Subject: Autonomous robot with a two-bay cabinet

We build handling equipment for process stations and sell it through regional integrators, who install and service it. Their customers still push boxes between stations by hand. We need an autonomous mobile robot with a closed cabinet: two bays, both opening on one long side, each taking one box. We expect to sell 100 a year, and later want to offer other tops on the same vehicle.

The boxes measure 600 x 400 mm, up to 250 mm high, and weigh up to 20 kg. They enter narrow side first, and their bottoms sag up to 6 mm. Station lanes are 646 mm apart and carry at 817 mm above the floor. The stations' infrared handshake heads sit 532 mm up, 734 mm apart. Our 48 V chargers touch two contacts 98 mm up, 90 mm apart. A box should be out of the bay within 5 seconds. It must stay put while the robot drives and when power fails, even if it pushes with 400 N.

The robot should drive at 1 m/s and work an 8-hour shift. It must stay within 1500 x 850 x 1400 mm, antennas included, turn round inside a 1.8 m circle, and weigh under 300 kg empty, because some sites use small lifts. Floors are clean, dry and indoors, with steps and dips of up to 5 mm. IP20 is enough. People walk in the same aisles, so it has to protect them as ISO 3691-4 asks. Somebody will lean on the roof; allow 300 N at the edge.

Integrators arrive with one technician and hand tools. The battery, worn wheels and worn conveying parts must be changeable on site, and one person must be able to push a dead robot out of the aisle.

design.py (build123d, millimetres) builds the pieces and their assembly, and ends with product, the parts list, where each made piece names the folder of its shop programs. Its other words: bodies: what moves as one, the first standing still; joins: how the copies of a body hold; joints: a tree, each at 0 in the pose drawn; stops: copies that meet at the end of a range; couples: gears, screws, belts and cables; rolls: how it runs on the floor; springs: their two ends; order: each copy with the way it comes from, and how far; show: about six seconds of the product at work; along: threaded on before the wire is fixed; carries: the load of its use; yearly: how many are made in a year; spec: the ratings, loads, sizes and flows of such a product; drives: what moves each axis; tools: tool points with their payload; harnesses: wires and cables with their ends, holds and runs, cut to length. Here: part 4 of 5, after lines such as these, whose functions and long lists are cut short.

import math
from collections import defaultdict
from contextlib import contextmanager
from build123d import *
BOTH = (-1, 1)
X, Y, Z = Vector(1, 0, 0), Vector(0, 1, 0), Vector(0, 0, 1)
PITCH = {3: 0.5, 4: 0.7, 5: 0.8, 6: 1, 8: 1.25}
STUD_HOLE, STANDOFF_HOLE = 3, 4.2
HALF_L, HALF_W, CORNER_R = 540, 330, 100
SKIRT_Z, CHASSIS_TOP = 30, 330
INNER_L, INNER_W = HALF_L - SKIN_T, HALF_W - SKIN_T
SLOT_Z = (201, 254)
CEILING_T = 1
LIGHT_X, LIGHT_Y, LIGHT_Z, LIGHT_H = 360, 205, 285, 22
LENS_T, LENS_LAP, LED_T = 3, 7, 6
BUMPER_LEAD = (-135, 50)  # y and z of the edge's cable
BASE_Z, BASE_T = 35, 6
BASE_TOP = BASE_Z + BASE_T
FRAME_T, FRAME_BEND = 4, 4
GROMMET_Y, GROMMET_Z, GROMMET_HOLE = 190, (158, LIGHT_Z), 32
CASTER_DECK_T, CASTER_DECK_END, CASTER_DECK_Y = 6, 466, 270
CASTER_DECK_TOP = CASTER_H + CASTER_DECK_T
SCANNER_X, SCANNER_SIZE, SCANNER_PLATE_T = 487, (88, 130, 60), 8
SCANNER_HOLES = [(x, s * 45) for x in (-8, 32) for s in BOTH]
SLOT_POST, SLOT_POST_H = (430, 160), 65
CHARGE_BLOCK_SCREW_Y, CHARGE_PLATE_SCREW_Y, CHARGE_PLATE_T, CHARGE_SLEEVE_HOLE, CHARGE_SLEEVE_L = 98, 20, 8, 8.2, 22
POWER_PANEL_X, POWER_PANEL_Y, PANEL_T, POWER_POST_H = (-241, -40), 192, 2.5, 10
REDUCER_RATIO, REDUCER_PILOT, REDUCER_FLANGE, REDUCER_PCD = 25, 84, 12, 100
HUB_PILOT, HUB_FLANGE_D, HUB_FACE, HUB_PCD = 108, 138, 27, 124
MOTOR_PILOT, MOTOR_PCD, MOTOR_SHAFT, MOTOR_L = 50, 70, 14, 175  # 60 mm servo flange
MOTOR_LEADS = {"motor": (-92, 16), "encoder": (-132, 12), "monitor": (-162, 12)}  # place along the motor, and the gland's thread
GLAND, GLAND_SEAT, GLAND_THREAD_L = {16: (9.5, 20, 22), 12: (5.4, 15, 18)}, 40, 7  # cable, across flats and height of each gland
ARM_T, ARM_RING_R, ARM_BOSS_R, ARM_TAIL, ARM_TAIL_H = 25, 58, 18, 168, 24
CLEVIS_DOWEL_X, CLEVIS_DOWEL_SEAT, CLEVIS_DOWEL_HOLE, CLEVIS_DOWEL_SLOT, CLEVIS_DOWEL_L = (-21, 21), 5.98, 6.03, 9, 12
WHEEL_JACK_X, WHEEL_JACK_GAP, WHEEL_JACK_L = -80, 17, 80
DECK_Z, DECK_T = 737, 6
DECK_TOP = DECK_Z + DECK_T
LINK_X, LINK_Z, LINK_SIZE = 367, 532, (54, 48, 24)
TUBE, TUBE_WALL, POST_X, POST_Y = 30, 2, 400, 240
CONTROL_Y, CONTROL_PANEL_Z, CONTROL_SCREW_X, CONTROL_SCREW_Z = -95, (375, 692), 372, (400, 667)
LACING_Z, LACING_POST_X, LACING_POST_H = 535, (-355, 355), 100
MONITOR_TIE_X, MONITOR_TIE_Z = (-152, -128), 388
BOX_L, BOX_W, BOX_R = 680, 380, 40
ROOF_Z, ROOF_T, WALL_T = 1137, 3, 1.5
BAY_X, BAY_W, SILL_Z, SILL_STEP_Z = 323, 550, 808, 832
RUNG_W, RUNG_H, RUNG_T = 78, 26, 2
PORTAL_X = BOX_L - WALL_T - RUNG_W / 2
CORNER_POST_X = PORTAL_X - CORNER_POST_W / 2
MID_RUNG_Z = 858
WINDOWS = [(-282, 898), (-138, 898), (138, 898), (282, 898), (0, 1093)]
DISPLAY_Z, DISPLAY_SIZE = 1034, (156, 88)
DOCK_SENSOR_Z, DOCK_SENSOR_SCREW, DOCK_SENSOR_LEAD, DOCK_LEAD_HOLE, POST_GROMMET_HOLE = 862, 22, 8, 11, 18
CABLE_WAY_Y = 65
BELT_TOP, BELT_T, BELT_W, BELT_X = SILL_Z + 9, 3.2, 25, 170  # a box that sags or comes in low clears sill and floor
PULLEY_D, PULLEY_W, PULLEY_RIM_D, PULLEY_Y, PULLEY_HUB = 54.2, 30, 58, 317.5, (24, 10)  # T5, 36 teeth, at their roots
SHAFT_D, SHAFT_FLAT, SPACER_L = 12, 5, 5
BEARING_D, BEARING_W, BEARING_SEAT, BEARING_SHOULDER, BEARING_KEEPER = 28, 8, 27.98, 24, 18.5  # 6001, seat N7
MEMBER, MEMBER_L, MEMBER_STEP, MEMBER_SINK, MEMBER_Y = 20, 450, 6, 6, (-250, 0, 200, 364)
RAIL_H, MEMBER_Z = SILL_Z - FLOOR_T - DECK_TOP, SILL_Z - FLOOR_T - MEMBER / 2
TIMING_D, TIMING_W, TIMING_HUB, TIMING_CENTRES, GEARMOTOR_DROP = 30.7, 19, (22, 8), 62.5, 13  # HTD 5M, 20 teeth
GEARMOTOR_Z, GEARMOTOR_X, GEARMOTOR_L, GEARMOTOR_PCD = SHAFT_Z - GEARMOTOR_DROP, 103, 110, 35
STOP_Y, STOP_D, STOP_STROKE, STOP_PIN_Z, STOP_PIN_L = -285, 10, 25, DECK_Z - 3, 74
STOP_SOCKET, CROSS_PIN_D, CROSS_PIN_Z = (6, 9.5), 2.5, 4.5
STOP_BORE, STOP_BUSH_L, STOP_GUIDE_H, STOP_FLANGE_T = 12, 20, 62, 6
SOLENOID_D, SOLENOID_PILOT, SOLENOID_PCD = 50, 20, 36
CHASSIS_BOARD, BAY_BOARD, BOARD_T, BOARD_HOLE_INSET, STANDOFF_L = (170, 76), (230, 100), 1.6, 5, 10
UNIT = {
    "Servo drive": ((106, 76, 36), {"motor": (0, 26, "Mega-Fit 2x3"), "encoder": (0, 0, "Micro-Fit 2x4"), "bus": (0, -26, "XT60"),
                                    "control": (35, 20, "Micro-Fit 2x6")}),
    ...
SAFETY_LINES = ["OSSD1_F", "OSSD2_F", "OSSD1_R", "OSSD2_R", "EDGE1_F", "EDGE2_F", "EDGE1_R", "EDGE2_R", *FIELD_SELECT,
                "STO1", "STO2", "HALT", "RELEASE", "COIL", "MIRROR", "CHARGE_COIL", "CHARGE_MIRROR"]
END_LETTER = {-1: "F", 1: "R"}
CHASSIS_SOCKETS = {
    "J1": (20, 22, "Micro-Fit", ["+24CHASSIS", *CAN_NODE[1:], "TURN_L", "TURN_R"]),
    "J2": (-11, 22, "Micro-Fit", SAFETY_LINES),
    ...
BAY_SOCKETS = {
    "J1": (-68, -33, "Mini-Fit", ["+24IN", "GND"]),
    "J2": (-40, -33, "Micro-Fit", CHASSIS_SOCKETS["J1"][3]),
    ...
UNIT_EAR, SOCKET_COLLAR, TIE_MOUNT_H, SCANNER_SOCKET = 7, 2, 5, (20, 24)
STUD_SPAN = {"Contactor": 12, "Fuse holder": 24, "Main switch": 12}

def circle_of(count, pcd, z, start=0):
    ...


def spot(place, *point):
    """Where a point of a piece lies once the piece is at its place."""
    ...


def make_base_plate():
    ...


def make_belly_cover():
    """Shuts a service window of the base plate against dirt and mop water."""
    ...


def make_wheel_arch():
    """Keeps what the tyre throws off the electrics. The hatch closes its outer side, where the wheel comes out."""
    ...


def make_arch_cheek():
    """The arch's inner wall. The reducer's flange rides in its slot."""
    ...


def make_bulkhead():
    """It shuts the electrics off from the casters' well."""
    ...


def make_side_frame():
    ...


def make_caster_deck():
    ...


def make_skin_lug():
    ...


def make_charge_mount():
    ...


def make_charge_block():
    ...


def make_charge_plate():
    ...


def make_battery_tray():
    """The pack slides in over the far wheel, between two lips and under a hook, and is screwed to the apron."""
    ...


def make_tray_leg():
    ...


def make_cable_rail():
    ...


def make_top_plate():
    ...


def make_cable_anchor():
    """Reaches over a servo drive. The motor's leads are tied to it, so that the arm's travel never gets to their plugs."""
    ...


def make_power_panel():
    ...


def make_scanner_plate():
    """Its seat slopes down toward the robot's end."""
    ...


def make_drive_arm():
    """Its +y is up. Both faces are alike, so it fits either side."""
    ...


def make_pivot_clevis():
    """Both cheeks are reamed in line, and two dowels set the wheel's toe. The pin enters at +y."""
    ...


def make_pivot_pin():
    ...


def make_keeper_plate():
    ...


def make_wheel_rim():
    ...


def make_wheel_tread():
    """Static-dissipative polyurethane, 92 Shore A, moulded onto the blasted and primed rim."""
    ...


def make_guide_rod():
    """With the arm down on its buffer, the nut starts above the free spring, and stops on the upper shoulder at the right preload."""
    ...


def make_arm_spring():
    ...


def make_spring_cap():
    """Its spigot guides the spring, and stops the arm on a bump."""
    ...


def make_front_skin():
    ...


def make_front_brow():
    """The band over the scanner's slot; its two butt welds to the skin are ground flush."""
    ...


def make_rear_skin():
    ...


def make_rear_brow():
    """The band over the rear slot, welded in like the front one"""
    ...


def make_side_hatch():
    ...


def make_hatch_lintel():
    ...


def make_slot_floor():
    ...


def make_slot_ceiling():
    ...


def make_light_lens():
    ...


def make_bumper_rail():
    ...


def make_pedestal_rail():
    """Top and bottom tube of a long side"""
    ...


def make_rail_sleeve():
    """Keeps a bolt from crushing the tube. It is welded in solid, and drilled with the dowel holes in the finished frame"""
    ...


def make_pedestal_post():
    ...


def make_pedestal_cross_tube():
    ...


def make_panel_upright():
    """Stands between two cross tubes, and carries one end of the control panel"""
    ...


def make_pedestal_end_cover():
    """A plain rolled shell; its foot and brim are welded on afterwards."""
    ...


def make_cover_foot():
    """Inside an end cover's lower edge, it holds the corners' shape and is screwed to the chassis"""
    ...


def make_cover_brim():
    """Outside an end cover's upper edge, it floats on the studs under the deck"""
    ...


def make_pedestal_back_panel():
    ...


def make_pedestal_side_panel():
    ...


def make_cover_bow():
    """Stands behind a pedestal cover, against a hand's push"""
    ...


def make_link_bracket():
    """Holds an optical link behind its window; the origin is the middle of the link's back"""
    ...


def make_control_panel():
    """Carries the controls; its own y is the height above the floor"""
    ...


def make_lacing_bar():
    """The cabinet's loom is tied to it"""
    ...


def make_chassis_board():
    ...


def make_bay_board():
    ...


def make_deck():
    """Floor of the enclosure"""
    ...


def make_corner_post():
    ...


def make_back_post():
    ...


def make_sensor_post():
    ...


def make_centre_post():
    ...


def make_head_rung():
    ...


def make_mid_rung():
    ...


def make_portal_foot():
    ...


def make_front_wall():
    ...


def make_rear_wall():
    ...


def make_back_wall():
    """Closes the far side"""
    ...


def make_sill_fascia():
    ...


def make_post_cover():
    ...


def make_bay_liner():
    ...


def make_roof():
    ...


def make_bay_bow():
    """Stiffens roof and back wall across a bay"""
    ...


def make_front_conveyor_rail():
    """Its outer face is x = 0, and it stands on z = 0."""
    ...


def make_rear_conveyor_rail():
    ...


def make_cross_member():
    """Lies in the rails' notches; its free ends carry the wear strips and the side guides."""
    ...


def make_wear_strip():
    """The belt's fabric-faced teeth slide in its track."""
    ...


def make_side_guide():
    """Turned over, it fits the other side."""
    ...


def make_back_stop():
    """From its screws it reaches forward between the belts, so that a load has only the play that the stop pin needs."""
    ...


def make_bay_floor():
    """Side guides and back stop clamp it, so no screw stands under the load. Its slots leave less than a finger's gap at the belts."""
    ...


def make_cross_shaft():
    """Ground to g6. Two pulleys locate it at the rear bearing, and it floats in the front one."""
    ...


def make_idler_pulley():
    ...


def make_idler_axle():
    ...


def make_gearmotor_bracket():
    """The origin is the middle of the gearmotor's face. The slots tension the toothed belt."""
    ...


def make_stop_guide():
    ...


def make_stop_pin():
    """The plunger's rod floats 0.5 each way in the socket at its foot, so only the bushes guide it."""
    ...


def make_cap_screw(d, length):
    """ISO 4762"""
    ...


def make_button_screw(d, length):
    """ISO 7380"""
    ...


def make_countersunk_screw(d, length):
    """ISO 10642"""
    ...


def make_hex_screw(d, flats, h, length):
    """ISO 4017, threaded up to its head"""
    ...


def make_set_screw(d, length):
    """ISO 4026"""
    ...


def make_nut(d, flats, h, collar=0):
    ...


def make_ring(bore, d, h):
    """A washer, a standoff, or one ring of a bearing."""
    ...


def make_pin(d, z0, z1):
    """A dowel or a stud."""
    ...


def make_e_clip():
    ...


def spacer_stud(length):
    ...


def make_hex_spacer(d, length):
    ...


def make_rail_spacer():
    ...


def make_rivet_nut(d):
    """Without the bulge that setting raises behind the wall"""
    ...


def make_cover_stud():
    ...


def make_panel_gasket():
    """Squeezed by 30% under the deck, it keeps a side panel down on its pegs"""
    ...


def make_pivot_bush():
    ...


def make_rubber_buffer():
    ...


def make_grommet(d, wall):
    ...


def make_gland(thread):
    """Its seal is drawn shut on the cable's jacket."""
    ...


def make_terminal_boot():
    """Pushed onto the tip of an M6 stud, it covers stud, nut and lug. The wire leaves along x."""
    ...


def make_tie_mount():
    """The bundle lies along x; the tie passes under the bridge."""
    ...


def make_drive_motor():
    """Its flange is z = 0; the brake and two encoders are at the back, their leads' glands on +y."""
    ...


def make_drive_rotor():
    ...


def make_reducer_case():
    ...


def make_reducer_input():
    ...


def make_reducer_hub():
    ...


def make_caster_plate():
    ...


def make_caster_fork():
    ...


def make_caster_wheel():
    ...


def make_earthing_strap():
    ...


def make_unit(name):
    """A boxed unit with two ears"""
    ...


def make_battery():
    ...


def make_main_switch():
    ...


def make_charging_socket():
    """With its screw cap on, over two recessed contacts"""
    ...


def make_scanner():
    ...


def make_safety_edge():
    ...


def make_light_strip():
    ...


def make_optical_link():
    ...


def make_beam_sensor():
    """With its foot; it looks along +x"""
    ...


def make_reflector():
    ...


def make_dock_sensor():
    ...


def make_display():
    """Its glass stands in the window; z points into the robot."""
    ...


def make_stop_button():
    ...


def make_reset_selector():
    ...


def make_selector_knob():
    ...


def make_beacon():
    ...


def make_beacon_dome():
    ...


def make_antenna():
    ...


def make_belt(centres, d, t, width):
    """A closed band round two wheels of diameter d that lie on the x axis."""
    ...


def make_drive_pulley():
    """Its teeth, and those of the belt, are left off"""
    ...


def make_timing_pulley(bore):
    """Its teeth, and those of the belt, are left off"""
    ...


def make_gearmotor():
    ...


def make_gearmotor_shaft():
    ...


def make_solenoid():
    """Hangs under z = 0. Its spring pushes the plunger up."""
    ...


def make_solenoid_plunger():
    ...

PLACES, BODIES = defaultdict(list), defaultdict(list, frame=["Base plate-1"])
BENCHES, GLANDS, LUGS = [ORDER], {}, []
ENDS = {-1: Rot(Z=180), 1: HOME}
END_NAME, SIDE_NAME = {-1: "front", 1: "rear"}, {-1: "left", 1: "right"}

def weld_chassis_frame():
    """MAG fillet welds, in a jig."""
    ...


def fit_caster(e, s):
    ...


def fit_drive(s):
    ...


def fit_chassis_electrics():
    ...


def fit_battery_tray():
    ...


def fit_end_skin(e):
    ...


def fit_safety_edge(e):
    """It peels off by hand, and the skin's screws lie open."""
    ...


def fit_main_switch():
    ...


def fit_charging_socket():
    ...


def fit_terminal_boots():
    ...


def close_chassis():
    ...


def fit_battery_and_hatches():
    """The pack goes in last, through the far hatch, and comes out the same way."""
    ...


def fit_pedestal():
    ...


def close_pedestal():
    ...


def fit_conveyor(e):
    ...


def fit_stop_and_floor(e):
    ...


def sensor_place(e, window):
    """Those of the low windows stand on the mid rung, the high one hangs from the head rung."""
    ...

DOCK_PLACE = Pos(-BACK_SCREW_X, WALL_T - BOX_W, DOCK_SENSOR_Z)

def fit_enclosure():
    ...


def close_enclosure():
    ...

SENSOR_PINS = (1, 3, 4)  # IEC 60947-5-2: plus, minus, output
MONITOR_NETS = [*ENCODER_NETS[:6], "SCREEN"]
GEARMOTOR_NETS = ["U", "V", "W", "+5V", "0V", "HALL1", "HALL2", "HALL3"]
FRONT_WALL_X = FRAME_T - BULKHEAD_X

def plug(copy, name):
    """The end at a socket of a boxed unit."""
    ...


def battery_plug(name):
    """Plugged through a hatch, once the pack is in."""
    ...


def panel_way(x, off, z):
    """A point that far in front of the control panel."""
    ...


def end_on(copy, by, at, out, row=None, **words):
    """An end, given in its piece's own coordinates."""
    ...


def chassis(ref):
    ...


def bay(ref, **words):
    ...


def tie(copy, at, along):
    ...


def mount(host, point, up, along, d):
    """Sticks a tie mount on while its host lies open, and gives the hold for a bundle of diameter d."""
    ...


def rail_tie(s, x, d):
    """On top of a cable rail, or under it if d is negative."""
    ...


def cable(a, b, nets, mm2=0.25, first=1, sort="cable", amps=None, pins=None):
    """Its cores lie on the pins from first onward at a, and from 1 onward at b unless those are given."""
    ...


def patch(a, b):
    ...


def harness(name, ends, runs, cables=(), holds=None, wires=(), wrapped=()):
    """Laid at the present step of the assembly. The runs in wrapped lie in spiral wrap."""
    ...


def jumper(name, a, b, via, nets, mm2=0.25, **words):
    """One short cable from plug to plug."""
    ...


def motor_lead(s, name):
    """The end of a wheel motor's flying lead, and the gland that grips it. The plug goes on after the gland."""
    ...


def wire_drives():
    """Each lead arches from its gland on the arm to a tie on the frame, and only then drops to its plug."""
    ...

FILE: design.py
def wire_speed_monitors():
    """Each second encoder's lead bows forward, clear of the battery, and rises through the top plate to a tie beside the safety controller."""
    z, off = MONITOR_TIE_Z, GLAND[12][0] / 2
    for (s, side), x in zip(SIDE_NAME.items(), MONITOR_TIE_X):
        lead, gland = motor_lead(s, "monitor")
        socket = {**plug("Safety controller-1", side), "keyed": f"coding pin, {side}", "fitted_in_place": True}
        harness(f"{side.title()} speed monitor", {"controller": socket, "motor": lead},
                [["motor", "gland", (-15, s * 42, 225), (x + 40, s * 28 - 58, 280), panel_way(x, off, z - 45), "panel",
                  panel_way(x, 45, z + 52), panel_way(x + 45, 108, z + 64), "controller"]],
                [cable("controller", "motor", MONITOR_NETS, 0.14, sort="screened twisted-pair robot cable")],
                {"gland": gland, "panel": tie("Control panel-1", panel_way(x, off, z), Z)})


def wire_scanners():
    y, z = -GROMMET_Y, GROMMET_Z[0]
    for k, e in enumerate(BOTH, 1):
        ref, x = f"J{2 + k}", -SCANNER_SIZE[0] / 2 - SOCKET_COLLAR
        ends = {name: end_on(f"Scanner-{k}", kind, (x, s * SCANNER_SOCKET[0], SCANNER_SOCKET[1]), -X)
                for name, kind, s in (("io", "M12 8", -1), ("lan", "M12 4", 1))}
        ends |= {"board": chassis(ref), "switch": plug("Ethernet switch-1", END_NAME[e])}
        holds = {"deck": mount(f"Caster deck-{k}", (e * 365, -105, CASTER_DECK_TOP), Z, Y, 9)}
        runs = [["io", "deck"], ["lan", "deck"]]
        cables = [cable("board", "io", CHASSIS_SOCKETS[ref][3][:8], 0.14), patch("switch", "lan")]
        way = ["deck", (e * 335, y + 15, z - 3), (e * 275, y, z), (e * 240, y, z)]
        if e < 0:
            holds["rail"] = rail_tie(-1, -200, -9)
            runs += [[*way, "rail"], ["rail", (-165, -170, 155), (-170, -135, 115), "board"], ["rail", (-155, -160, 172), (-152, -70, 180), "switch"]]
        else:
            ends |= {"pack": battery_plug("bus"), "bus": chassis("J12")}
            holds |= {"rear": rail_tie(-1, 185, -9), "middle": rail_tie(-1, 10, -10), "rail": rail_tie(-1, -70, -10)}
            runs += [[*way, "rear", "middle", "rail"], ["pack", (-15, -215, 215), (-30, -208, 174), "rail"],
                     ["rail", (-125, -170, 155), (-165, -120, 125), "board"],
                     ["rail", (-125, -165, 160), (-168, -100, 135), "bus"],
                     ["rail", (-115, -170, 180), (-142, -140, 204), (-150, -60, 204), "switch"]]
            cables.append(cable("bus", "pack", CHASSIS_SOCKETS["J12"][3], 0.14))
        harness(f"{END_NAME[e].title()} scanner", ends, runs, cables, holds)


def wire_skin(e):
    """The lights part at a plug pair under the top plate's window, and the edge at its own socket."""
    k, ref, y, (low, high) = 1 + (e > 0), f"J{5 + (e > 0)}", -GROMMET_Y, GROMMET_Z
    name, x, nets, ceiling = END_NAME[e].title(), INNER_L - LENS_T - LED_T / 2, CHASSIS_SOCKETS[ref][3], SLOT_Z[1] + CEILING_T
    left, right = [end_on(f"Light strip-{2 * k - 1 + n}", "lead", (x, LIGHT_Y, 0), -Y) for n in (0, 1)][::e]
    pair = {"on": f"Slot ceiling-{k}", "by": "JST SM 4", "at": (e * 370, -130, ceiling + 3.3), "row": Y}
    harness(f"{name} lights", {"left": left, "right": right, "pair": {**pair, "out": e * X}},
            [["left", (e * 505, -140, 278), "ceiling"], ["right", (e * 505, 125, 280), "across", (e * 480, -112, 265), "ceiling"],
             ["ceiling", "pair"]],
            [cable("pair", "left", nets[:2], 0.14), cable("pair", "right", nets[2:4], 0.14, 3)],
            {"ceiling": mount(f"Slot ceiling-{k}", (e * 435, -130, ceiling), Z, X, 7),
             "across": mount(f"Slot ceiling-{k}", (e * 505, 40, ceiling), Z, Y, 4)})
    ends = {"board": chassis(ref), "pair": {**pair, "out": -e * X, "mates": f"{name} lights.pair"},
            "edge": {"on": f"Safety edge-{k}", "by": "M5 4", "at": spot(ENDS[e], HALF_L - 6, *BUMPER_LEAD), "out": -e * X}}
    holds = {"leg": mount(f"Caster deck-{k}", (e * CASTER_DECK_END, -205, 100), e * X, Z, 4),
             "deck": mount(f"Caster deck-{k}", (e * 340, -215, CASTER_DECK_TOP), Z, X, 4)}
    slack = [(482, -120, 50), (480, -85, 70), (478, -130, 80), (478, -175, 52)]
    if e < 0:
        holds["base"] = mount("Base plate-1", (-495, -20, BASE_TOP), Z, Y, 4)
        slack = [(-480, 125, 60), (-485, 70, 120), (-495, 20, 55), "base", (-490, -140, 46)]
    runs = [["edge", *slack, (e * 478, -195, 60), "leg", (e * 455, -215, 145), "deck"]]
    upper, lower = ["pair", (e * 285, y + 5, high), (e * 240, y, high)], ["deck", (e * 275, y - 8, low - 4), (e * 240, y - 8, low - 4)]
    if e < 0:
        holds["last"] = mount("Bulkhead-1", (FRONT_WALL_X, -150, 128), X, Z, 7)
        runs += [[*upper, (-222, -165, 255), (-235, -150, 180), "last"], [*lower, (-218, -185, 155), (-228, -160, 160), "last"], ["last", "board"]]
    else:
        holds |= {"rear": rail_tie(-1, 165, 7), "middle": rail_tie(-1, -5, 7), "last": rail_tie(-1, -135, 7)}
        runs += [[*upper, (215, y, 255), (208, y, 195), "rear"], [*lower, (210, y - 18, 174), "rear"],
                 ["rear", "middle", "last", (-172, -170, 185), (-182, -152, 140), "board"]]
    harness(f"{name} skin", ends, runs, [cable("board", "pair", nets[:4], 0.14), cable("board", "edge", nets[4:6], 0.14, 5, pins=(1, 4))], holds)


def ring_lug(copy, at, out, up):
    """Each of these gets a boot."""
    LUGS.append(end_on(copy, "ring M6", at, out, up))
    return LUGS[-1]


def stud(copy, s, out):
    piece = copy.rpartition("-")[0]
    return ring_lug(copy, (s * STUD_SPAN[piece], 0, UNIT[piece][0][2]), out, Z)


def wire_power():
    def switch(s):
        return ring_lug("Main switch-1", (0, s * STUD_SPAN["Main switch"], -40), X, -Z)

    def link(name, net, a, b, *via, size="6 mm2", amps=25):
        harness(name, {"a": a, "b": b}, [["a", *via, "b"]], wires=[[net, "a.1", "b.1", f"{size} red", amps]])

    harness("Battery", {"pack": battery_plug("main"), "fuse": stud("Fuse holder-1", -1, -Y), "minus": terminal(15, 30)},
            [["pack", "rail"], ["rail", (-170, 175, 183), (-215, 115, 185), "fuse"],
             ["rail", (-158, 170, 195), (-150, 95, 200), (-98, 42, 165), "minus"]],
            holds={"rail": rail_tie(1, -120, 9)},
            wires=[["+48BAT", "pack.1", "fuse.1", "6 mm2 red", 25], ["GND", "pack.2", "minus.1", "6 mm2 black", 25]])
    link("Fuse to switch", "+48FUSED", stud("Fuse holder-1", 1, X), switch(-1), (-218, 205, 250), (-208, 262, 274))
    link("Switch to strip", "+48V", switch(1), terminal(-15, 30), (-183, 260, 270), (-183, 150, 240), (-130, 45, 170))
    link("Strip to contactor", "+48V", terminal(-15, 15), stud("Contactor-1", -1, Y), (-145, 35, 145), (-190, 75, 135))
    link("Contactor to strip", "+48BUS", stud("Contactor-1", 1, X), terminal(-15, 0), (-150, 20, 118), (-132, 4, 125))
    link("Charge contactor to strip", "+48CHARGE", stud("Contactor-2", 1, X), terminal(0, 30), (-150, 125, 135), (-140, 80, 150), (-110, 45, 140),
         size="4 mm2", amps=15)
    harness("Hand charging", {"socket": end_on("Charging socket-1", "lead", (0, 0, -25), -Z, X), "strip": terminal(0, -10)},
            [["socket", (-210, 225, 150), "wall", (-205, 68, 162), (-140, 15, 178), "strip"]],
            holds={"wall": mount("Bulkhead-1", (FRONT_WALL_X, 125, 155), X, Y, 8)},
            wires=[["+48INLET", "socket.1", "strip.1", "4 mm2 red", 15], ["GND", "socket.2", "strip.2", "4 mm2 black", 15]])
    leads = end_on("Precharge resistor-1", "lead", (0, 0, UNIT["Precharge resistor"][0][2]), Z, X)
    harness("Precharge", {"resistor": leads, "strip": terminal(0, 12)},
            [["resistor", (-175, 80, 100), (-130, 50, 120), (-110, 22, 128), "strip"]],
            wires=[["+48V", "strip.1", "resistor.1", "1.5 mm2 red", 0.45], ["+48BUS", "strip.2", "resistor.2", "1.5 mm2 orange", 0.45]])
    for k, s, y in ((1, -1, -28), (2, 1, 8)):
        harness(f"{SIDE_NAME[s].title()} drive supply", {"strip": terminal(15, y), "drive": plug(f"Servo drive-{k}", "bus")},
                [["strip", (-70, s * 65, 128), "drive"]],
                wires=[["+48BUS", "strip.1", "drive.1", "2.5 mm2 red", 10], ["GND", "strip.2", "drive.2", "2.5 mm2 black", 10]])


def wire_charging():
    plates = {name: {"on": f"Contact sleeve-{k}", "by": "ring M5", "at": PLACES["Contact sleeve"][k - 1].position, "out": -Z, "row": -X}
              for name, k in (("plus", 2), ("minus", 1))}
    harness("Charging", {**plates, "contactor": stud("Contactor-2", -1, Y), "strip": terminal(15, 20)},
            [["plus", (497, 50, 62), "base"], ["minus", (497, -40, 62), "base"], ["base", (480, 195, 62), "leg", (455, 210, 150), "deck"],
             ["deck", (275, GROMMET_Y, GROMMET_Z[0]), (235, GROMMET_Y, GROMMET_Z[0]), "rear", "middle", "front"],
             ["front", (-170, 198, 155), (-203, 195, 122), "contactor"], ["front", (-110, 168, 170), (-82, 130, 172), (-75, 60, 152), "strip"]],
            holds={"base": mount("Base plate-1", (490, 125, BASE_TOP), Z, Y, 8), "leg": mount("Caster deck-2", (CASTER_DECK_END, 210, 100), X, Z, 8),
                   "deck": mount("Caster deck-2", (340, 215, CASTER_DECK_TOP), Z, X, 8),
                   "rear": rail_tie(1, 185, -8), "middle": rail_tie(1, 50, -8), "front": rail_tie(1, -75, -8)},
            wires=[["CHARGE+", "plus.1", "contactor.1", "4 mm2 red", 15], ["GND", "minus.1", "strip.1", "4 mm2 black", 15]])


def terminal(x, y):
    return end_on("Terminal strip-1", "ferrule", (x, y, UNIT["Terminal strip"][0][2]), Z, Y, pitch=7)


def wire_bays():
    for k, e in enumerate(BOTH, 1):
        name, ref, x = END_NAME[e].title(), f"J{9 + k}", e * BAY_X + GEARMOTOR_X - GEARMOTOR_L - 45
        nets = BAY_SOCKETS[ref][3]
        harness(f"{name} gearmotor",
                {"driver": plug(f"Conveyor driver-{k}", "motor"), "motor": end_on(f"Gearmotor-{k}", "lead", (0, 0, -GEARMOTOR_L), -Z)},
                [["motor", "deck", "member", panel_way(e * 235, 35, 725), panel_way(e * 205, 85, 675), "driver"]],
                [cable("driver", "motor", GEARMOTOR_NETS, amps=dict.fromkeys("UVW", 1.8))],
                {"deck": mount("Deck-1", (x, 205, DECK_TOP), Z, Y, 7),
                 "member": mount(f"Cross member-{4 * k - 2}", (e * 270, MEMBER_Y[1], MEMBER_Z - MEMBER / 2), -Z, Y, 7)})
        ends = {"board": bay(ref), "solenoid": end_on(f"Solenoid-{k}", "lead", (0, SOLENOID_D / 2, -70), Y),
                "link": end_on(f"Optical link-{k}", "lead", (-10, -8, e * LINK_SIZE[1] / 2), e * Z)}
        holds = {name: mount("Pedestal rail-3", (e * at, -POST_Y, DECK_Z - TUBE), -Z, X, 7) for name, at in (("rail", 250), ("inner", 140))}
        harness(f"{name} bay", ends, [["solenoid", "rail"], ["link", (e * 340, -295, 595), (e * 285, -245, 640), "rail"],
                                      ["rail", "inner", panel_way(e * 92, 105, 672), "board"]],
                [cable("board", "solenoid", nets[:4], amps=dict.fromkeys(nets[:2], 0.7)), cable("board", "link", nets[4:], 0.14, 5)], holds)
    ends = {END_LETTER[e]: bay(f"J{11 + k}", fitted_in_place=True) for k, e in enumerate(BOTH, 1)}
    holds = {name: mount("Mid rung-2", (0, y, MID_RUNG_Z), Z, Y, d) for name, y, d in (("m1", -210, 6), ("m2", -50, 9), ("m4", 215, 9))}
    holds |= {"top": mount("Head rung-2", (0, -75, ROOF_Z - RUNG_T), -Z, Y, 6), "deck": mount("Deck-1", (0, -5, DECK_Z), -Z, Y, 15),
              "panel": mount("Deck-1", panel_way(0, 30, DECK_Z), -Z, Y, 15)}
    y = CABLE_WAY_Y
    trunk = [["top", (0, -125, 1080), (0, -110, 920), "m2"], ["deck", "panel"],
             *(["panel", panel_way(e * 20, 80, 692), END_LETTER[e]] for e in BOTH)]
    trunk += [[hold, (0, y + s * 30, 880), (0, y + s * 6, 850), (s * 6, y, 745), (s * 6, y - 30, 715), "deck"] for hold, s in (("m2", -1), ("m4", 1))]
    runs, cables = [["m1", "m2"]], []
    for n, (hold, toward) in enumerate((("m1", 1), ("m2", 1), ("m4", 1), ("m4", -1), ("top", -1))):
        for k, e in enumerate(BOTH, 1):
            name, place = f"{END_LETTER[e]}{n + 1}", sensor_place(e, WINDOWS[n])
            ends[name] = {"on": f"Beam sensor-{2 * n + k}", "by": "lead", "at": spot(place, -3, 0, 36) + Y * 6 * toward, "out": Y * toward}
            runs.append([name, hold])
            cables.append(cable(END_LETTER[e], name, BAY_SOCKETS[f"J{11 + k}"][3][3 * n:3 * n + 3], 0.14, 3 * n + 1))
    harness("Divider", ends, runs, cables, holds, wrapped=trunk)


def wire_cabinet():
    """The trunk is tied along the lacing bar; its ends go on under the conveyors and up behind the liners."""
    y, way = CONTROL_Y - LACING_POST_H - PANEL_T, CABLE_WAY_Y
    holds = {f"t{n}": tie("Lacing bar-1", (x, y - d / 2, LACING_Z), X)
             for n, (x, d) in enumerate(((-320, 12), (-150, 19), (-90, 17), (80, 11), (140, 13), (240, 13), (335, 10)), 1)}
    holds["riser"] = mount("Bulkhead-1", (FRONT_WALL_X, -110, 290), X, Z, 15)
    ends = {"feed": chassis("J1"), "lines": chassis("J2"), "switch": plug("Ethernet switch-1", "computer"), "converter": plug("Converter-1", "out"),
            "computer": plug("Computer-1", "bus"), "lan": plug("Computer-1", "lan"), "radio": plug("Wireless client-1", "supply"),
            "safety": plug("Safety controller-1", "chassis"), "speed": plug("Safety controller-1", "speed"), "tracks": chassis("J13"),
            **{ref: bay(ref) for ref in ("J1", "J2", "J3", "J5")}, "J8": bay("J8", fitted_in_place=True),
            "display": end_on("Display-1", "Micro-Fit 2x2", (0, -DISPLAY_SIZE[1] / 2 - 8 - SOCKET_COLLAR, 12), -Y, X),
            "beacon": end_on("Beacon-1", "lead", (0, 0, -16), -Z),
            "dock": {"on": "Dock sensor-1", "by": "M5 4", "at": spot(DOCK_PLACE, 0, 0, DOCK_SENSOR_LEAD), "out": Y}}
    trunk = [["riser", panel_way(-228, 55, 370), panel_way(-225, 135, 460), panel_way(-200, 125, 525), "t2"]]
    runs = [list(holds)[:7], ["feed", "riser"], ["lines", "riser"], ["tracks", "riser"], ["switch", (-170, -15, 215), (-215, -95, 240), "riser"],
            ["converter", panel_way(-198, 100, 470), "t2"], ["t2", panel_way(-100, 105, 570), "J8"], ["t2", panel_way(-80, 105, 570), "J1"],
            ["t3", panel_way(-48, 95, 575), "J2"], ["t3", panel_way(-45, 135, 480), panel_way(-38, 115, 420), "safety"],
            ["t3", panel_way(-10, 150, 490), panel_way(25, 125, 422), "speed"],
            ["J3", panel_way(68, 100, 575), "t5"], ["J5", panel_way(88, 95, 575), "t5"], ["t5", panel_way(190, 115, 480), "computer"],
            ["t5", panel_way(222, 125, 480), "lan"], ["t6", panel_way(265, 120, 545), panel_way(280, 130, 580), panel_way(280, 95, 612), "radio"],
            ["display", "front wall"], ["beacon", (-640, -270, 1030), "beacon tie", (-665, -20, 960), "front wall"],
            ["dock", (-CORNER_POST_X, -325, 870), (-CORNER_POST_X, -305, 870), (-660, -255, 868), "dock tie", (-660, -10, 955), "front wall"]]
    holds["dock tie"] = mount("Mid rung-1", (-PORTAL_X + 15, -190, MID_RUNG_Z), Z, Y, 4)
    holds["beacon tie"] = mount("Front wall-1", (WALL_T - BOX_L, -170, 975), X, Y, 4)
    top = BAY_SOCKETS["J8"][3]
    cables = [cable("J2", "feed", BAY_SOCKETS["J2"][3], 0.5, amps={"GND": 2.1}), cable("safety", "lines", SAFETY_LINES, 0.14),
              cable("speed", "tracks", CHASSIS_SOCKETS["J13"][3], 0.14), patch("lan", "switch"),
              cable("J1", "converter", BAY_SOCKETS["J1"][3], 1, amps={"GND": 7.5}),
              cable("J3", "computer", BAY_SOCKETS["J3"][3], 0.5, amps={"GND": 1.1}), cable("J5", "radio", BAY_SOCKETS["J5"][3]),
              cable("J8", "display", top[:4], 0.14), cable("J8", "beacon", top[4:6], 0.14, 5),
              cable("J8", "dock", top[6:], 0.14, 7, pins=SENSOR_PINS)]
    for k, (e, last, inner) in enumerate(((-1, "t1", "t3"), (1, "t7", "t4")), 1):
        name, x = END_NAME[e], e * PORTAL_X
        ends[name] = plug("Safety controller-1", name)
        holds |= {f"{name} wall": mount(f"{name.title()} wall-1", (e * (BOX_L - WALL_T), 30, 920), -e * X, Z, 9 - 2 * e),
                  f"{name} deck": mount("Deck-1", (e * 560, way, DECK_TOP), Z, X, 9 - 2 * e),
                  f"{name} tube": mount(f"Pedestal cross tube-{2 + k}", (e * (POST_X + TUBE / 2), -70, DECK_Z - TUBE / 2), e * X, Y, 9 - 2 * e)}
        trunk.append([f"{name} wall", (x, way - 3, MID_RUNG_Z), (x, way, 800), (e * 605, way, 755), f"{name} deck", (e * 490, way - 10, 728),
                      (e * 440, -10, 720), f"{name} tube", panel_way(e * 428, 60, 680), panel_way(e * 410, 105, 570), last])
        runs.append([inner, panel_way(e * 28, 120, 495), name])
        for piece, nets, first in (("Stop button", ["TEST1", "STOP1", "TEST2", "STOP2"], 1), ("Reset selector", ["TEST1", "RESET", "FREE"], 5)):
            end = f"{name} {piece.split()[0].lower()}"
            ends[end] = end_on(f"{piece}-{k}", "Micro-Fit 2x2", (0, 0, -42 - SOCKET_COLLAR), -Z, X)
            runs.append([end, f"{name} wall"])
            cables.append(cable(name, end, nets, 0.14, first))
    harness("Cabinet", ends, runs, cables, holds, wrapped=trunk)
    harness("Converter supply", {"strip": terminal(-15, -25), "converter": plug("Converter-1", "in")},
            [["strip", (-125, -15, 200), (-205, 58, 232), "riser", (-245, 55, 350), "plate", panel_way(-290, 70, 355), panel_way(-290, 105, 410),
              "converter"]],
            [cable("strip", "converter", ["+48AUX", "GND"], 1.5, amps={"+48AUX": 5, "GND": 5})],
            {"riser": mount("Bulkhead-1", (FRONT_WALL_X, 65, 295), X, Z, 7), "plate": mount("Top plate-1", (-288, -40, CHASSIS_TOP), Z, Y, 7)})
    jumper("Safety supply", bay("J4"), plug("Safety controller-1", "supply"),
           [panel_way(25, 125, 585), panel_way(50, 150, 500), panel_way(64, 120, 418)], BAY_SOCKETS["J4"][3], 0.75)
    for k, e in enumerate(BOTH, 1):
        jumper(f"{END_NAME[e].title()} conveyor driver", bay(f"J{5 + k}"), plug(f"Conveyor driver-{k}", "bus"), [panel_way(e * 142, 75, 616)],
               BAY_SOCKETS[f"J{5 + k}"][3], 0.34, amps={"GND": 1.6})
    harness("Radio link", {"a": plug("Computer-1", "radio"), "b": plug("Wireless client-1", "lan")}, [["a", panel_way(310, 140, 520), "b"]],
            [patch("a", "b")])
    ends = {name: plug("Wireless client-1", name) for name in ("near", "far")} | {f"{name} rod": end_on(f"Antenna-{k}", "SMA", (0, 0, -14), -Z)
                                                                                  for k, name in enumerate(("near", "far"), 1)}
    harness("Antennas", ends,
            [["near rod", (650, -260, 1040), "across", "wall"], ["far rod", (650, 260, 1050), (668, way + 50, 1000), "wall"],
             ["wall", (PORTAL_X + 7, way + 5, MID_RUNG_Z), (PORTAL_X + 5, way + 12, 795), (600, way + 15, 752), "deck"],
             ["deck", (470, 82, 725), "tube"], ["tube", (432, -50, 695), panel_way(420, 55, 670), panel_way(335, 105, 655), "near"],
             ["tube", (432, -50, 695), panel_way(420, 50, 660), panel_way(355, 95, 650), "far"]],
            [{"kind": "coax RG174", "d": 2.8, "from": name, "to": f"{name} rod", "amps": 0.05} for name in ("near", "far")],
            {"across": mount("Rear wall-1", (BOX_L - WALL_T, -60, 1010), -X, Y, 3),
             "wall": mount("Rear wall-1", (BOX_L - WALL_T, way, 950), -X, Z, 5), "deck": mount("Deck-1", (560, way + 22, DECK_TOP), Z, X, 5),
             "tube": mount("Pedestal cross tube-4", (POST_X + TUBE / 2, 25, DECK_Z - TUBE / 2), X, Y, 5)})


weld_chassis_frame()
for side in BOTH:
    fit_caster(-1, side)
    fit_caster(1, side)
    fit_drive(side)
fit_chassis_electrics()
wire_drives()
wire_scanners()
wire_charging()
for side in BOTH:
    fit_end_skin(side)
    wire_skin(side)
    fit_safety_edge(side)
fit_main_switch()
fit_charging_socket()
wire_power()
fit_terminal_boots()
fit_battery_tray()
close_chassis()
fit_pedestal()
wire_speed_monitors()
for side in BOTH:
    fit_conveyor(side)
    fit_stop_and_floor(side)
fit_enclosure()
wire_bays()
wire_cabinet()
close_enclosure()
close_pedestal()
fit_battery_and_hatches()


def copies(piece, shape):
    return [place * shape for place in PLACES[piece]]


if __name__ == "__main__":
    assembly = Compound(children=[
        *copies("Base plate", make_base_plate()),  # Base plate
        *copies("Battery tray", make_battery_tray()),  # Battery tray
        *copies("Tray leg", make_tray_leg()),  # Tray leg
        *copies("Bulkhead", make_bulkhead()),  # Bulkhead
        *copies("Caster deck", make_caster_deck()),  # Caster deck
        *copies("Skin lug", make_skin_lug()),  # Skin lug
        *copies("Side frame", make_side_frame()),  # Side frame
        *copies("Charge mount", make_charge_mount()),  # Charge mount
        *copies("Caster plate", make_caster_plate()),  # Caster plate
        *copies("Caster fork", make_caster_fork()),  # Caster fork
        *copies("Caster wheel", make_caster_wheel()),  # Caster wheel
        *copies("Button screw M8x20", make_button_screw(8, 20)),  # Button screw M8x20
        *copies("Lock nut M8", make_nut(8, 13, 6.8, 2.4)),  # Lock nut M8
        *copies("Pivot clevis", make_pivot_clevis()),  # Pivot clevis
        *copies("Dowel 6x12", make_pin(6, 0, CLEVIS_DOWEL_L)),  # Dowel 6x12
        *copies("Hex screw M8x80", make_hex_screw(8, 13, 5.3, WHEEL_JACK_L)),  # Hex screw M8x80
        *copies("Rubber buffer", make_rubber_buffer()),  # Rubber buffer
        *copies("Drive arm", make_drive_arm()),  # Drive arm
        *copies("Pivot bush", make_pivot_bush()),  # Pivot bush
        *copies("Reducer case", make_reducer_case()),  # Reducer case
        *copies("Reducer hub", make_reducer_hub()),  # Reducer hub
        *copies("Reducer input", make_reducer_input()),  # Reducer input
        *copies("Cap screw M6x35", make_cap_screw(6, 35)),  # Cap screw M6x35
        *copies("Drive motor", make_drive_motor()),  # Drive motor
        *copies("Drive rotor", make_drive_rotor()),  # Drive rotor
        *copies("Gland M16", make_gland(16)),  # Gland M16
        *copies("Gland M12", make_gland(12)),  # Gland M12
        *copies("Cap screw M5x16", make_cap_screw(5, 16)),  # Cap screw M5x16
        *copies("Wheel rim", make_wheel_rim()),  # Wheel rim
        *copies("Wheel tread", make_wheel_tread()),  # Wheel tread
        *copies("Pivot pin", make_pivot_pin()),  # Pivot pin
        *copies("Keeper plate", make_keeper_plate()),  # Keeper plate
        *copies("Guide rod", make_guide_rod()),  # Guide rod
        *copies("Thin nut M8", make_nut(8, 13, 4)),  # Thin nut M8
        *copies("Arm spring", make_arm_spring()),  # Arm spring
        *copies("Spring cap", make_spring_cap()),  # Spring cap
        *copies("Wheel arch", make_wheel_arch()),  # Wheel arch
        *copies("Arch cheek", make_arch_cheek()),  # Arch cheek
        *copies("Belly cover", make_belly_cover()),  # Belly cover
        *copies("Hex spacer M5x10", make_hex_spacer(5, 10)),  # Hex spacer M5x10
        *copies("Power panel", make_power_panel()),  # Power panel
        *copies("Cable anchor", make_cable_anchor()),  # Cable anchor
        *copies("Standoff M3x10", make_ring(3, STANDOFF_HOLE, STANDOFF_L)),  # Standoff M3x10
        *copies("Chassis board", make_chassis_board()),  # Chassis board
        *copies("Cap screw M3x6", make_cap_screw(3, 6)),  # Cap screw M3x6
        *copies("Rivet nut M4", make_rivet_nut(4)),  # Rivet nut M4
        *copies("Servo drive", make_unit("Servo drive")),  # Servo drive
        *copies("Terminal strip", make_unit("Terminal strip")),  # Terminal strip
        *copies("Contactor", make_unit("Contactor")),  # Contactor
        *copies("Fuse holder", make_unit("Fuse holder")),  # Fuse holder
        *copies("Precharge resistor", make_unit("Precharge resistor")),  # Precharge resistor
        *copies("Button screw M4x10", make_button_screw(4, 10)),  # Button screw M4x10
        *copies("Button screw M5x8", make_button_screw(5, 8)),  # Button screw M5x8
        *copies("Speaker", make_unit("Speaker")),  # Speaker
        *copies("Ethernet switch", make_unit("Ethernet switch")),  # Ethernet switch
        *copies("Button screw M4x8", make_button_screw(4, 8)),  # Button screw M4x8
        *copies("Earthing strap", make_earthing_strap()),  # Earthing strap
        *copies("Cable rail", make_cable_rail()),  # Cable rail
        *copies("Bulkhead grommet", make_grommet(GROMMET_HOLE, FRAME_T)),  # Bulkhead grommet
        *copies("Charge block", make_charge_block()),  # Charge block
        *copies("Contact sleeve", make_ring(5.3, 8, CHARGE_SLEEVE_L)),  # Contact sleeve
        *copies("Button screw M5x30", make_button_screw(5, 30)),  # Button screw M5x30
        *copies("Charge plate", make_charge_plate()),  # Charge plate
        *copies("Button screw M5x25", make_button_screw(5, 25)),  # Button screw M5x25
        *copies("Cap screw M5x20", make_cap_screw(5, 20)),  # Cap screw M5x20
        *copies("Scanner plate", make_scanner_plate()),  # Scanner plate
        *copies("Scanner", make_scanner()),  # Scanner
        *copies("Countersunk screw M5x12", make_countersunk_screw(5, 12)),  # Countersunk screw M5x12
        *copies("Cap screw M6x16", make_cap_screw(6, 16)),  # Cap screw M6x16
        *copies("Battery", make_battery()),  # Battery
        *copies("Tie mount", make_tie_mount()),  # Tie mount
        *copies("Hex spacer M4x65", make_hex_spacer(4, 65)),  # Hex spacer M4x65
        *copies("Slot floor", make_slot_floor()),  # Slot floor
        *copies("Front skin", make_front_skin()),  # Front skin
        *copies("Front brow", make_front_brow()),  # Front brow
        *copies("Slot ceiling", make_slot_ceiling()),  # Slot ceiling
        *copies("Light lens", make_light_lens()),  # Light lens
        *copies("Light strip", make_light_strip()),  # Light strip
        *copies("Bumper rail", make_bumper_rail()),  # Bumper rail
        *copies("Rail spacer", make_rail_spacer()),  # Rail spacer
        *copies("Button screw M4x12", make_button_screw(4, 12)),  # Button screw M4x12
        *copies("Safety edge", make_safety_edge()),  # Safety edge
        *copies("Rear skin", make_rear_skin()),  # Rear skin
        *copies("Rear brow", make_rear_brow()),  # Rear brow
        *copies("Main switch", make_main_switch()),  # Main switch
        *copies("Charging socket", make_charging_socket()),  # Charging socket
        *copies("Terminal boot", make_terminal_boot()),  # Terminal boot
        *copies("Rivet nut M6", make_rivet_nut(6)),  # Rivet nut M6
        *copies("Top plate", make_top_plate()),  # Top plate
        *copies("Cap screw M6x25", make_cap_screw(6, 25)),  # Cap screw M6x25
        *copies("Hatch lintel", make_hatch_lintel()),  # Hatch lintel
        *copies("Side hatch", make_side_hatch()),  # Side hatch
        *copies("Dowel 8x20", make_pin(8, 0, 20)),  # Dowel 8x20
        *copies("Pedestal rail", make_pedestal_rail()),  # Pedestal rail
        *copies("Pedestal cross tube", make_pedestal_cross_tube()),  # Pedestal cross tube
        *copies("Pedestal post", make_pedestal_post()),  # Pedestal post
        *copies("Panel upright", make_panel_upright()),  # Panel upright
        *copies("Rail sleeve", make_rail_sleeve()),  # Rail sleeve
        *copies("Cap screw M8x40", make_cap_screw(8, 40)),  # Cap screw M8x40
        *copies("Link bracket", make_link_bracket()),  # Link bracket
        *copies("Optical link", make_optical_link()),  # Optical link
        *copies("Cap screw M3x8", make_cap_screw(3, 8)),  # Cap screw M3x8
        *copies("Rivet nut M5", make_rivet_nut(5)),  # Rivet nut M5
        *copies("Control panel", make_control_panel()),  # Control panel
        *copies("Bay board", make_bay_board()),  # Bay board
        *copies("Converter", make_unit("Converter")),  # Converter
        *copies("Safety controller", make_unit("Safety controller")),  # Safety controller

        *copies("Computer", make_unit("Computer")),  # Computer
        *copies("Wireless client", make_unit("Wireless client")),  # Wireless client
        *copies("Conveyor driver", make_unit("Conveyor driver")),  # Conveyor driver
        *copies("Hex spacer M5x100", make_hex_spacer(5, 100)),  # Hex spacer M5x100
        *copies("Lacing bar", make_lacing_bar()),  # Lacing bar
        *copies("Button screw M5x12", make_button_screw(5, 12)),  # Button screw M5x12
        *copies("Deck", make_deck()),  # Deck
        *copies("Cap screw M8x50", make_cap_screw(8, 50)),  # Cap screw M8x50
        *copies("Pedestal end cover", make_pedestal_end_cover()),  # Pedestal end cover
        *copies("Cover foot", make_cover_foot()),  # Cover foot
        *copies("Cover brim", make_cover_brim()),  # Cover brim
        *copies("Cover bow", make_cover_bow()),  # Cover bow
        *copies("Wear strip", make_wear_strip()),  # Wear strip
        *copies("Cross member", make_cross_member()),  # Cross member
        *copies("Button screw M4x16", make_button_screw(4, 16)),  # Button screw M4x16
        *copies("Front conveyor rail", make_front_conveyor_rail()),  # Front conveyor rail
        *copies("Bearing inner ring", make_ring(SHAFT_D, 17.1, BEARING_W)),  # Bearing inner ring
        *copies("Bearing outer ring", make_ring(17.2, BEARING_D, BEARING_W)),  # Bearing outer ring
        *copies("Idler pulley", make_idler_pulley()),  # Idler pulley
        *copies("Idler axle", make_idler_axle()),  # Idler axle
        *copies("E-clip", make_e_clip()),  # E-clip
        *copies("Washer M8", make_ring(8.4, 16, 1.6)),  # Washer M8
        *copies("Cap screw M4x60", make_cap_screw(4, 60)),  # Cap screw M4x60
        *copies("Cross shaft", make_cross_shaft()),  # Cross shaft
        *copies("Shaft timing pulley", make_timing_pulley(SHAFT_D)),  # Shaft timing pulley
        *copies("Set screw M4x6", make_set_screw(4, 6)),  # Set screw M4x6
        *copies("Drive pulley", make_drive_pulley()),  # Drive pulley
        *copies("Set screw M5x8", make_set_screw(5, 8)),  # Set screw M5x8
        *copies("Shaft spacer", make_ring(SHAFT_D + 0.1, 16, SPACER_L)),  # Shaft spacer
        *copies("Large washer M4", make_ring(4.3, 12, 1)),  # Large washer M4
        *copies("Carrying belt", make_belt(2 * PULLEY_Y, PULLEY_D, BELT_T, BELT_W)),  # Carrying belt
        *copies("Toothed belt", make_belt(TIMING_CENTRES, TIMING_D, 1.7, 15)),  # Toothed belt
        *copies("Rear conveyor rail", make_rear_conveyor_rail()),  # Rear conveyor rail
        *copies("Button screw M6x16", make_button_screw(6, 16)),  # Button screw M6x16
        *copies("Gearmotor bracket", make_gearmotor_bracket()),  # Gearmotor bracket
        *copies("Gearmotor", make_gearmotor()),  # Gearmotor
        *copies("Gearmotor shaft", make_gearmotor_shaft()),  # Gearmotor shaft
        *copies("Motor timing pulley", make_timing_pulley(8)),  # Motor timing pulley
        *copies("Side guide", make_side_guide()),  # Side guide
        *copies("Cap screw M5x25", make_cap_screw(5, 25)),  # Cap screw M5x25
        *copies("Solenoid", make_solenoid()),  # Solenoid
        *copies("Solenoid plunger", make_solenoid_plunger()),  # Solenoid plunger
        *copies("Spring pin", make_pin(CROSS_PIN_D + 0.04, -STOP_D / 2, STOP_D / 2)),  # Spring pin
        *copies("Stop pin", make_stop_pin()),  # Stop pin
        *copies("Stop guide", make_stop_guide()),  # Stop guide
        *copies("Stop bush", make_ring(STOP_D + 0.06, STOP_BORE + 0.03, STOP_BUSH_L)),  # Stop bush
        *copies("Cap screw M4x20", make_cap_screw(4, 20)),  # Cap screw M4x20
        *copies("Button screw M5x40", make_button_screw(5, 40)),  # Button screw M5x40
        *copies("Bay floor", make_bay_floor()),  # Bay floor
        *copies("Back stop", make_back_stop()),  # Back stop
        *copies("Cap screw M4x25", make_cap_screw(4, 25)),  # Cap screw M4x25
        *copies("Sensor post", make_sensor_post()),  # Sensor post
        *copies("Mid rung", make_mid_rung()),  # Mid rung
        *copies("Head rung", make_head_rung()),  # Head rung
        *copies("Back post", make_back_post()),  # Back post
        *copies("Portal foot", make_portal_foot()),  # Portal foot
        *copies("Button screw M5x16", make_button_screw(5, 16)),  # Button screw M5x16
        *copies("Rung grommet", make_grommet(GROMMET_HOLE, RUNG_T)),  # Rung grommet
        *copies("Centre post", make_centre_post()),  # Centre post
        *copies("Stud M3x10", make_pin(3, 0, 10)),  # Stud M3x10
        *copies("Corner post", make_corner_post()),  # Corner post
        *copies("Post grommet", make_grommet(POST_GROMMET_HOLE, TUBE_WALL)),  # Post grommet
        *copies("Beam sensor", make_beam_sensor()),  # Beam sensor
        *copies("Lock nut M3", make_nut(3, 5.5, 2.4, 1.6)),  # Lock nut M3
        *copies("Roof", make_roof()),  # Roof
        *copies("Bay bow", make_bay_bow()),  # Bay bow
        *copies("Stop button", make_stop_button()),  # Stop button
        *copies("Reset selector", make_reset_selector()),  # Reset selector
        *copies("Selector knob", make_selector_knob()),  # Selector knob
        *copies("Button nut", make_nut(22, 27, 5)),  # Button nut
        *copies("Beacon", make_beacon()),  # Beacon
        *copies("Beacon dome", make_beacon_dome()),  # Beacon dome
        *copies("Beacon nut", make_nut(12, 17, 4)),  # Beacon nut
        *copies("Antenna", make_antenna()),  # Antenna
        *copies("Washer M6", make_ring(6.4, 12, 1.6)),  # Washer M6
        *copies("Antenna nut", make_nut(6.35, 8, 2)),  # Antenna nut
        *copies("Front wall", make_front_wall()),  # Front wall
        *copies("Display", make_display()),  # Display
        *copies("Reflector", make_reflector()),  # Reflector
        *copies("Rear wall", make_rear_wall()),  # Rear wall
        *copies("Back wall", make_back_wall()),  # Back wall
        *copies("Sill fascia", make_sill_fascia()),  # Sill fascia
        *copies("Post cover", make_post_cover()),  # Post cover
        *copies("Rivet nut M3", make_rivet_nut(3)),  # Rivet nut M3
        *copies("Dock sensor", make_dock_sensor()),  # Dock sensor
        *copies("Cap screw M3x10", make_cap_screw(3, 10)),  # Cap screw M3x10
        *copies("Bay liner", make_bay_liner()),  # Bay liner
        *copies("Cover stud", make_cover_stud()),  # Cover stud
        *copies("Panel gasket", make_panel_gasket()),  # Panel gasket
        *copies("Pedestal side panel", make_pedestal_side_panel()),  # Pedestal side panel
        *copies("Pedestal back panel", make_pedestal_back_panel()),  # Pedestal back panel
    ])


def made(material, finish, *names):
    return {name: {"folder": name.lower().replace(" ", "_"), "material": material, "finish": finish} for name in names}


def bought(sold_as, finish, material, grams, *threads, **words):
    return {"bought": sold_as, "finish": finish, "material": material, "grams": grams, **({"threads": sum(threads, [])} if threads else {}), **words}


def threads(points, way, d, length, male=False, pitch=None):
    return [{"male": male, "d": d, "pitch": pitch or PITCH[d], "from": p, "to": Vector(p) + way * length} for p in points]


def spacer(d, length):
    return bought(f"hex spacer M{d} x {length}, male-female", "zinc steel", "steel", round(length * d * d / 60),
                  threads([(0, 0, 0)], -Z, d, spacer_stud(length), True), threads([(0, 0, length)], -Z, d, 8))


WHITE, FRAME_GREY, BLACK = "#e6e6e3 paint", "#2b2b2d paint", "black plastic"
S235, DC01, STAINLESS = "mild steel S235", "steel DC01", "stainless steel 304"
AL_SHEET, AL_BAR, ACETAL = "aluminium 5052-H32", "aluminium 6061-T6", "acetal (POM)"
SERVO = "servo motor 48 V 400 W, 1.27 N m at 3000 rpm, 60 mm flange, with 24 V 1.3 N m holding brake, two independent 2500-line encoders and leads"
REDUCER = "planetary hub reducer 25:1 with angular-contact bearings and lip seal"
CASTER = "swivel castor 100 mm, 150 kg, polyurethane wheel"
GEARMOTOR = "brushless gear motor 24 V 30 W, 36:1, with Hall sensors"
SOLENOID = "tubular solenoid actuator 24 V, 6 W holding (2.5 A to pull in), 25 mm stroke, 40 N, with 12 N return spring and end switch"
SELECTOR = "selector switch 22 mm, three positions, spring return to the middle, two NO contacts, 24 V"
BEACON = "signal beacon with LED and sounder 24 V 2 W, 50 mm dome"
SCREW_STANDARD = {"Cap screw": "ISO4762", "Button screw": "ISO7380", "Hex screw": "ISO4017", "Set screw": "ISO4026", "Countersunk screw": "ISO10642"}

PIECES = {
    **made(S235, FRAME_GREY, "Base plate", "Bulkhead", "Side frame", "Caster deck", "Skin lug", "Charge mount", "Battery tray", "Pedestal rail",
           "Tray leg", "Rail sleeve", "Pedestal post", "Pedestal cross tube", "Panel upright"),
    **made(S235, WHITE, "Corner post", "Back post", "Sensor post", "Centre post", "Head rung", "Mid rung", "Portal foot"),
    **made(S235, "zinc steel", "Keeper plate", "Link bracket", "Gearmotor bracket", "Lacing bar", "Cable rail", "Cable anchor"),
    **made("free-cutting steel 11SMnPb30", "zinc steel", "Guide rod"),
    **made(DC01, WHITE, "Front skin", "Front brow", "Rear skin", "Rear brow", "Side hatch", "Hatch lintel", "Slot ceiling",
           "Pedestal end cover", "Cover foot", "Cover brim", "Pedestal side panel", "Pedestal back panel"),
    **made(AL_SHEET, WHITE, "Front wall", "Rear wall", "Back wall", "Sill fascia", "Roof"),
    **made("aluminium 6063-T6", "aluminium", "Bay bow", "Cover bow"),
    **made(AL_SHEET, "#8e8e92 paint", "Slot floor"),
    **made(AL_SHEET, "#4a484c paint", "Bay floor"),
    **made(AL_SHEET, "aluminium", "Bumper rail", "Wheel arch", "Arch cheek", "Belly cover"),
    **made(AL_BAR, "aluminium", "Top plate", "Deck", "Scanner plate", "Drive arm", "Pivot clevis", "Wheel rim", "Front conveyor rail",
           "Rear conveyor rail", "Cross member", "Stop guide", "Idler pulley"),
    **made("galvanised steel DX51D", "zinc steel", "Power panel", "Control panel"),
    **made(STAINLESS, "stainless steel", "Bay liner", "Post cover", "Cross shaft", "Idler axle", "Stop pin"),
    **made(ACETAL, BLACK, "Charge block", "Spring cap", "Wear strip", "Side guide", "Back stop"),
    **made("alloy steel 42CrMo4", "blackened steel", "Pivot pin"),
    **made("spring steel", "blackened steel", "Arm spring"),
    **made("TPU", "#c8501e rubber", "Wheel tread"),
    **made("acrylic", "#9fe8ff plastic", "Light lens"),
    **made("copper", "nickel", "Charge plate"),
    **made("FR4", "green", "Chassis board", "Bay board"),
    **{name: {"bought": f"{standard} {name.split()[-1]}", "finish": "zinc steel"} for kind, standard in SCREW_STANDARD.items()
       for name in PLACES if name.startswith(kind)},
    "Lock nut M8": {"bought": "ISO7040 M8"},
    "Thin nut M8": {"bought": "ISO4035 M8"},
    "Lock nut M3": {"bought": "ISO10511 M3"},
    "Dowel 8x20": {"bought": "ISO2338 8x20"},
    "Dowel 6x12": {"bought": "ISO2338 6x12"},
    "Stud M3x10": {"bought": "STUD M3x10"},
    "Standoff M3x10": {"bought": "STANDOFF M3x10"},
    "Washer M6": {"bought": "ISO7089 M6"},
    "Washer M8": {"bought": "ISO7089 M8"},
    "E-clip": {"bought": "DIN6799 9"},
    "Bearing inner ring": {"bought": "BEARING 6001"},
    "Bearing outer ring": {"bought": "BEARING 6001"},
    "Hex spacer M5x10": spacer(5, POWER_POST_H),
    "Hex spacer M4x65": spacer(4, SLOT_POST_H),
    "Hex spacer M5x100": spacer(5, LACING_POST_H),
    "Cover stud": bought("low-head shoulder screw M4, shoulder 6 x 12", "stainless steel", "steel", 4, threads([(0, 0, 0)], -Z, 4, DECK_T, True)),
    "Panel gasket": bought("self-adhesive foam strip 8 x 10", "black rubber", "foam", 6),
    "Large washer M4": bought("large washer ISO 7093, 4.3 x 12 x 1", "zinc steel", "steel", 0.8),
    "Shaft spacer": bought("spacer ring 12 x 16 x 5", "stainless steel", "steel", 3),
    "Spring pin": bought("slotted spring pin ISO 8752, 2.5 x 10", "stainless steel", "steel", 0.25),
    **{f"Rivet nut M{d}": bought(f"knurled rivet nut M{d}, flush head", "zinc steel", "steel", grams, threads([(0, 0, -2 * d)], Z, d, 1.2 * d))
       for d, grams in ((3, 0.6), (4, 1), (5, 1.5), (6, 3))},
    "Rail spacer": bought("self-clinching spacer 10 x 3, plain bore", "stainless steel", "steel", 2),
    "Contact sleeve": bought("brass spacer 8 x 5.3 x 22", "brass", "brass", 5),
    "Stop bush": bought("polymer-lined bush 10 x 12 x 20", "bronze", "bronze", 5),
    "Post grommet": bought("grommet for an 18 mm hole in 2 mm sheet", "black rubber", "rubber EPDM", 1),
    "Pivot bush": bought("flanged polymer-lined bush 20 x 23 x 11.5", "bronze", "bronze", 12),
    "Rubber buffer": bought("rubber buffer 20 x 20 with M6 stud", "black rubber", "rubber NR", 14, threads([(0, 0, 0)], -Z, 6, BASE_T, True)),
    "Bulkhead grommet": bought("grommet for a 32 mm hole in 4 mm plate", "black rubber", "rubber EPDM", 3),
    "Rung grommet": bought("grommet for a 32 mm hole in 2 mm sheet", "black rubber", "rubber EPDM", 2),
    "Tie mount": bought("self-adhesive cable tie mount 20 x 20", "white plastic", "PA6", 1),
    "Earthing strap": bought("conductive rubber drag strap", "black rubber", "rubber", 4),
    "Terminal boot": bought("insulating boot for an M6 stud terminal", "#c0281e rubber", "silicone", 3),
    **{f"Gland M{d}": bought(f"cable gland M{d} x 1.5 with strain relief", "nickel", "brass", grams,
                             threads([(0, 0, 0)], -Z, d, GLAND_THREAD_L, True, 1.5)) for d, grams in ((16, 22), (12, 12))},
    "Drive motor": bought(SERVO, "black paint", "aluminium", 1650,
                          *(threads([(0, GLAND_SEAT, z)], -Y, d, GLAND_THREAD_L + 3, pitch=1.5) for z, d in MOTOR_LEADS.values())),
    "Drive rotor": bought(SERVO, "steel", "steel", 400),
    "Reducer case": bought(REDUCER, "blackened steel", "steel", 2000, threads(circle_of(6, REDUCER_PCD, 0), Z, 6, REDUCER_FLANGE),
                           threads(circle_of(4, MOTOR_PCD, -ARM_T, 45), Z, 5, 12)),
    "Reducer hub": bought(REDUCER, "blackened steel", "steel", 2200, threads(circle_of(8, HUB_PCD, HUB_FACE), -Z, 6, 14)),
    "Reducer input": bought(REDUCER, "steel", "steel", 120),
    "Caster plate": bought(CASTER, "zinc steel", "steel", 420),
    "Caster fork": bought(CASTER, "zinc steel", "steel", 430),
    "Caster wheel": bought(CASTER, "dark grey plastic", "PA6", 350),
    "Battery": bought("slide-in lithium battery pack 48 V 40 Ah with protection board, thermistor, CAN and wake-up on charge", "#2a5fb0 paint",
                      "steel", 22000),
    "Charging socket": bought("two-pole panel socket 60 V 30 A, finger-safe, with screw cap and leads", BLACK, "PA6", 70),
    "Main switch": bought("battery isolator switch 48 V 100 A", "#c0281e plastic", "PA6", 160),
    "Fuse holder": bought("fuse holder with 30 A 58 V fuse", BLACK, "PA6", 70),
    "Contactor": bought("DC contactor 48 V 100 A, 24 V coil, with mirror contact", BLACK, "PA6", 220),
    "Precharge resistor": bought("aluminium-clad resistor 120 ohm 25 W, with leads", "aluminium", "aluminium", 20),
    "Terminal strip": bought("terminal block strip 48 V 40 A with two 20 A, two 15 A and one 10 A fuse terminals", "grey plastic", "PA6", 200),
    "Servo drive": bought("servo drive 48 V 15 A, 30 A peak, CANopen, safe torque off, separate 24 V for logic and brake output, quick-stop and "
                          "brake-release inputs, encoder output", "#30343a paint", "aluminium", 380),
    "Speaker": bought("voice alarm speaker 24 V 3 W, CAN", BLACK, "ABS", 120),
    "Scanner": bought("safety laser scanner 24 V 4 W, 270 degrees, four field sets on two input pairs", BLACK, "aluminium", 900,
                      threads([(x, y, 0) for x, y in SCANNER_HOLES], Z, 5, 10)),
    "Safety edge": bought("clip-on safety switch edge 25 x 41, cut to length, with M5 socket", "black rubber", "rubber EPDM", 650),
    "Light strip": bought("self-adhesive flexible LED strip 24 V 2 W, blue, with lead", "#9fe8ff plastic", "silicone", 25),
    "Computer": bought("fanless navigation computer 24 V 25 W with gyro and CAN", "#30343a paint", "aluminium", 1400),
    "Safety controller": bought("safety controller 24 V 4 W with two-axis speed monitor, relay outputs and CAN", "#e8c21a plastic", "PC", 750),
    "Converter": bought("DC converter 48 V to 24 V 10 A, current-limited", "aluminium", "aluminium", 550),
    "Ethernet switch": bought("Ethernet switch 24 V 2 W", "#30343a paint", "aluminium", 250),
    "Wireless client": bought("wireless LAN client 24 V 5 W", "#30343a paint", "aluminium", 280),
    "Conveyor driver": bought("brushless motor driver 24 V 3 A, CAN", "#30343a paint", "aluminium", 150),
    "Optical link": bought("infrared handshake sensor 24 V 1 W, with lead", "#4a4848 plastic", "PC", 90,
                           threads([(-10, 0, s * 15) for s in BOTH], -Y, 3, 8)),
    "Beam sensor": bought("retro-reflective photoelectric sensor 24 V, NPN, with foot and lead", BLACK, "PBT", 25),
    "Reflector": bought("self-adhesive reflector 40 x 18", "white plastic", "acrylic", 3),
    "Dock sensor": bought("flat photoelectric docking sensor 24 V, NPN, with M5 socket", BLACK, "PBT", 25),
    "Display": bought("7 inch touch display 24 V 5 W, CAN", "#7d7d80 plastic", "ABS", 420),
    "Stop button": bought("emergency stop button 22 mm, two NC contacts, 24 V", "#a82828 plastic", "PA6", 55,
                          threads([(0, 0, 0)], -Z, 22, 16, True, 1)),
    "Reset selector": bought(SELECTOR, "chrome", "zinc", 40, threads([(0, 0, 0)], -Z, 22, 16, True, 1)),
    "Selector knob": bought(SELECTOR, BLACK, "PA6", 4),
    "Button nut": bought("panel nut M22 x 1", BLACK, "PA6", 2, threads([(0, 0, 0)], Z, 22, 5, pitch=1)),
    "Beacon": bought(BEACON, BLACK, "PC", 40, threads([(0, 0, 0)], -Z, 12, 16, True, 1)),
    "Beacon dome": bought(BEACON, "#d2d0d0 plastic", "PC", 15),
    "Beacon nut": bought("panel nut M12 x 1", "nickel", "brass", 4, threads([(0, 0, 0)], Z, 12, 4, pitch=1)),
    "Antenna": bought("rod antenna 2.4 and 5 GHz on an SMA bulkhead jack", BLACK, "TPU", 22, threads([(0, 0, 0)], -Z, 6.35, 14, True, 0.7)),
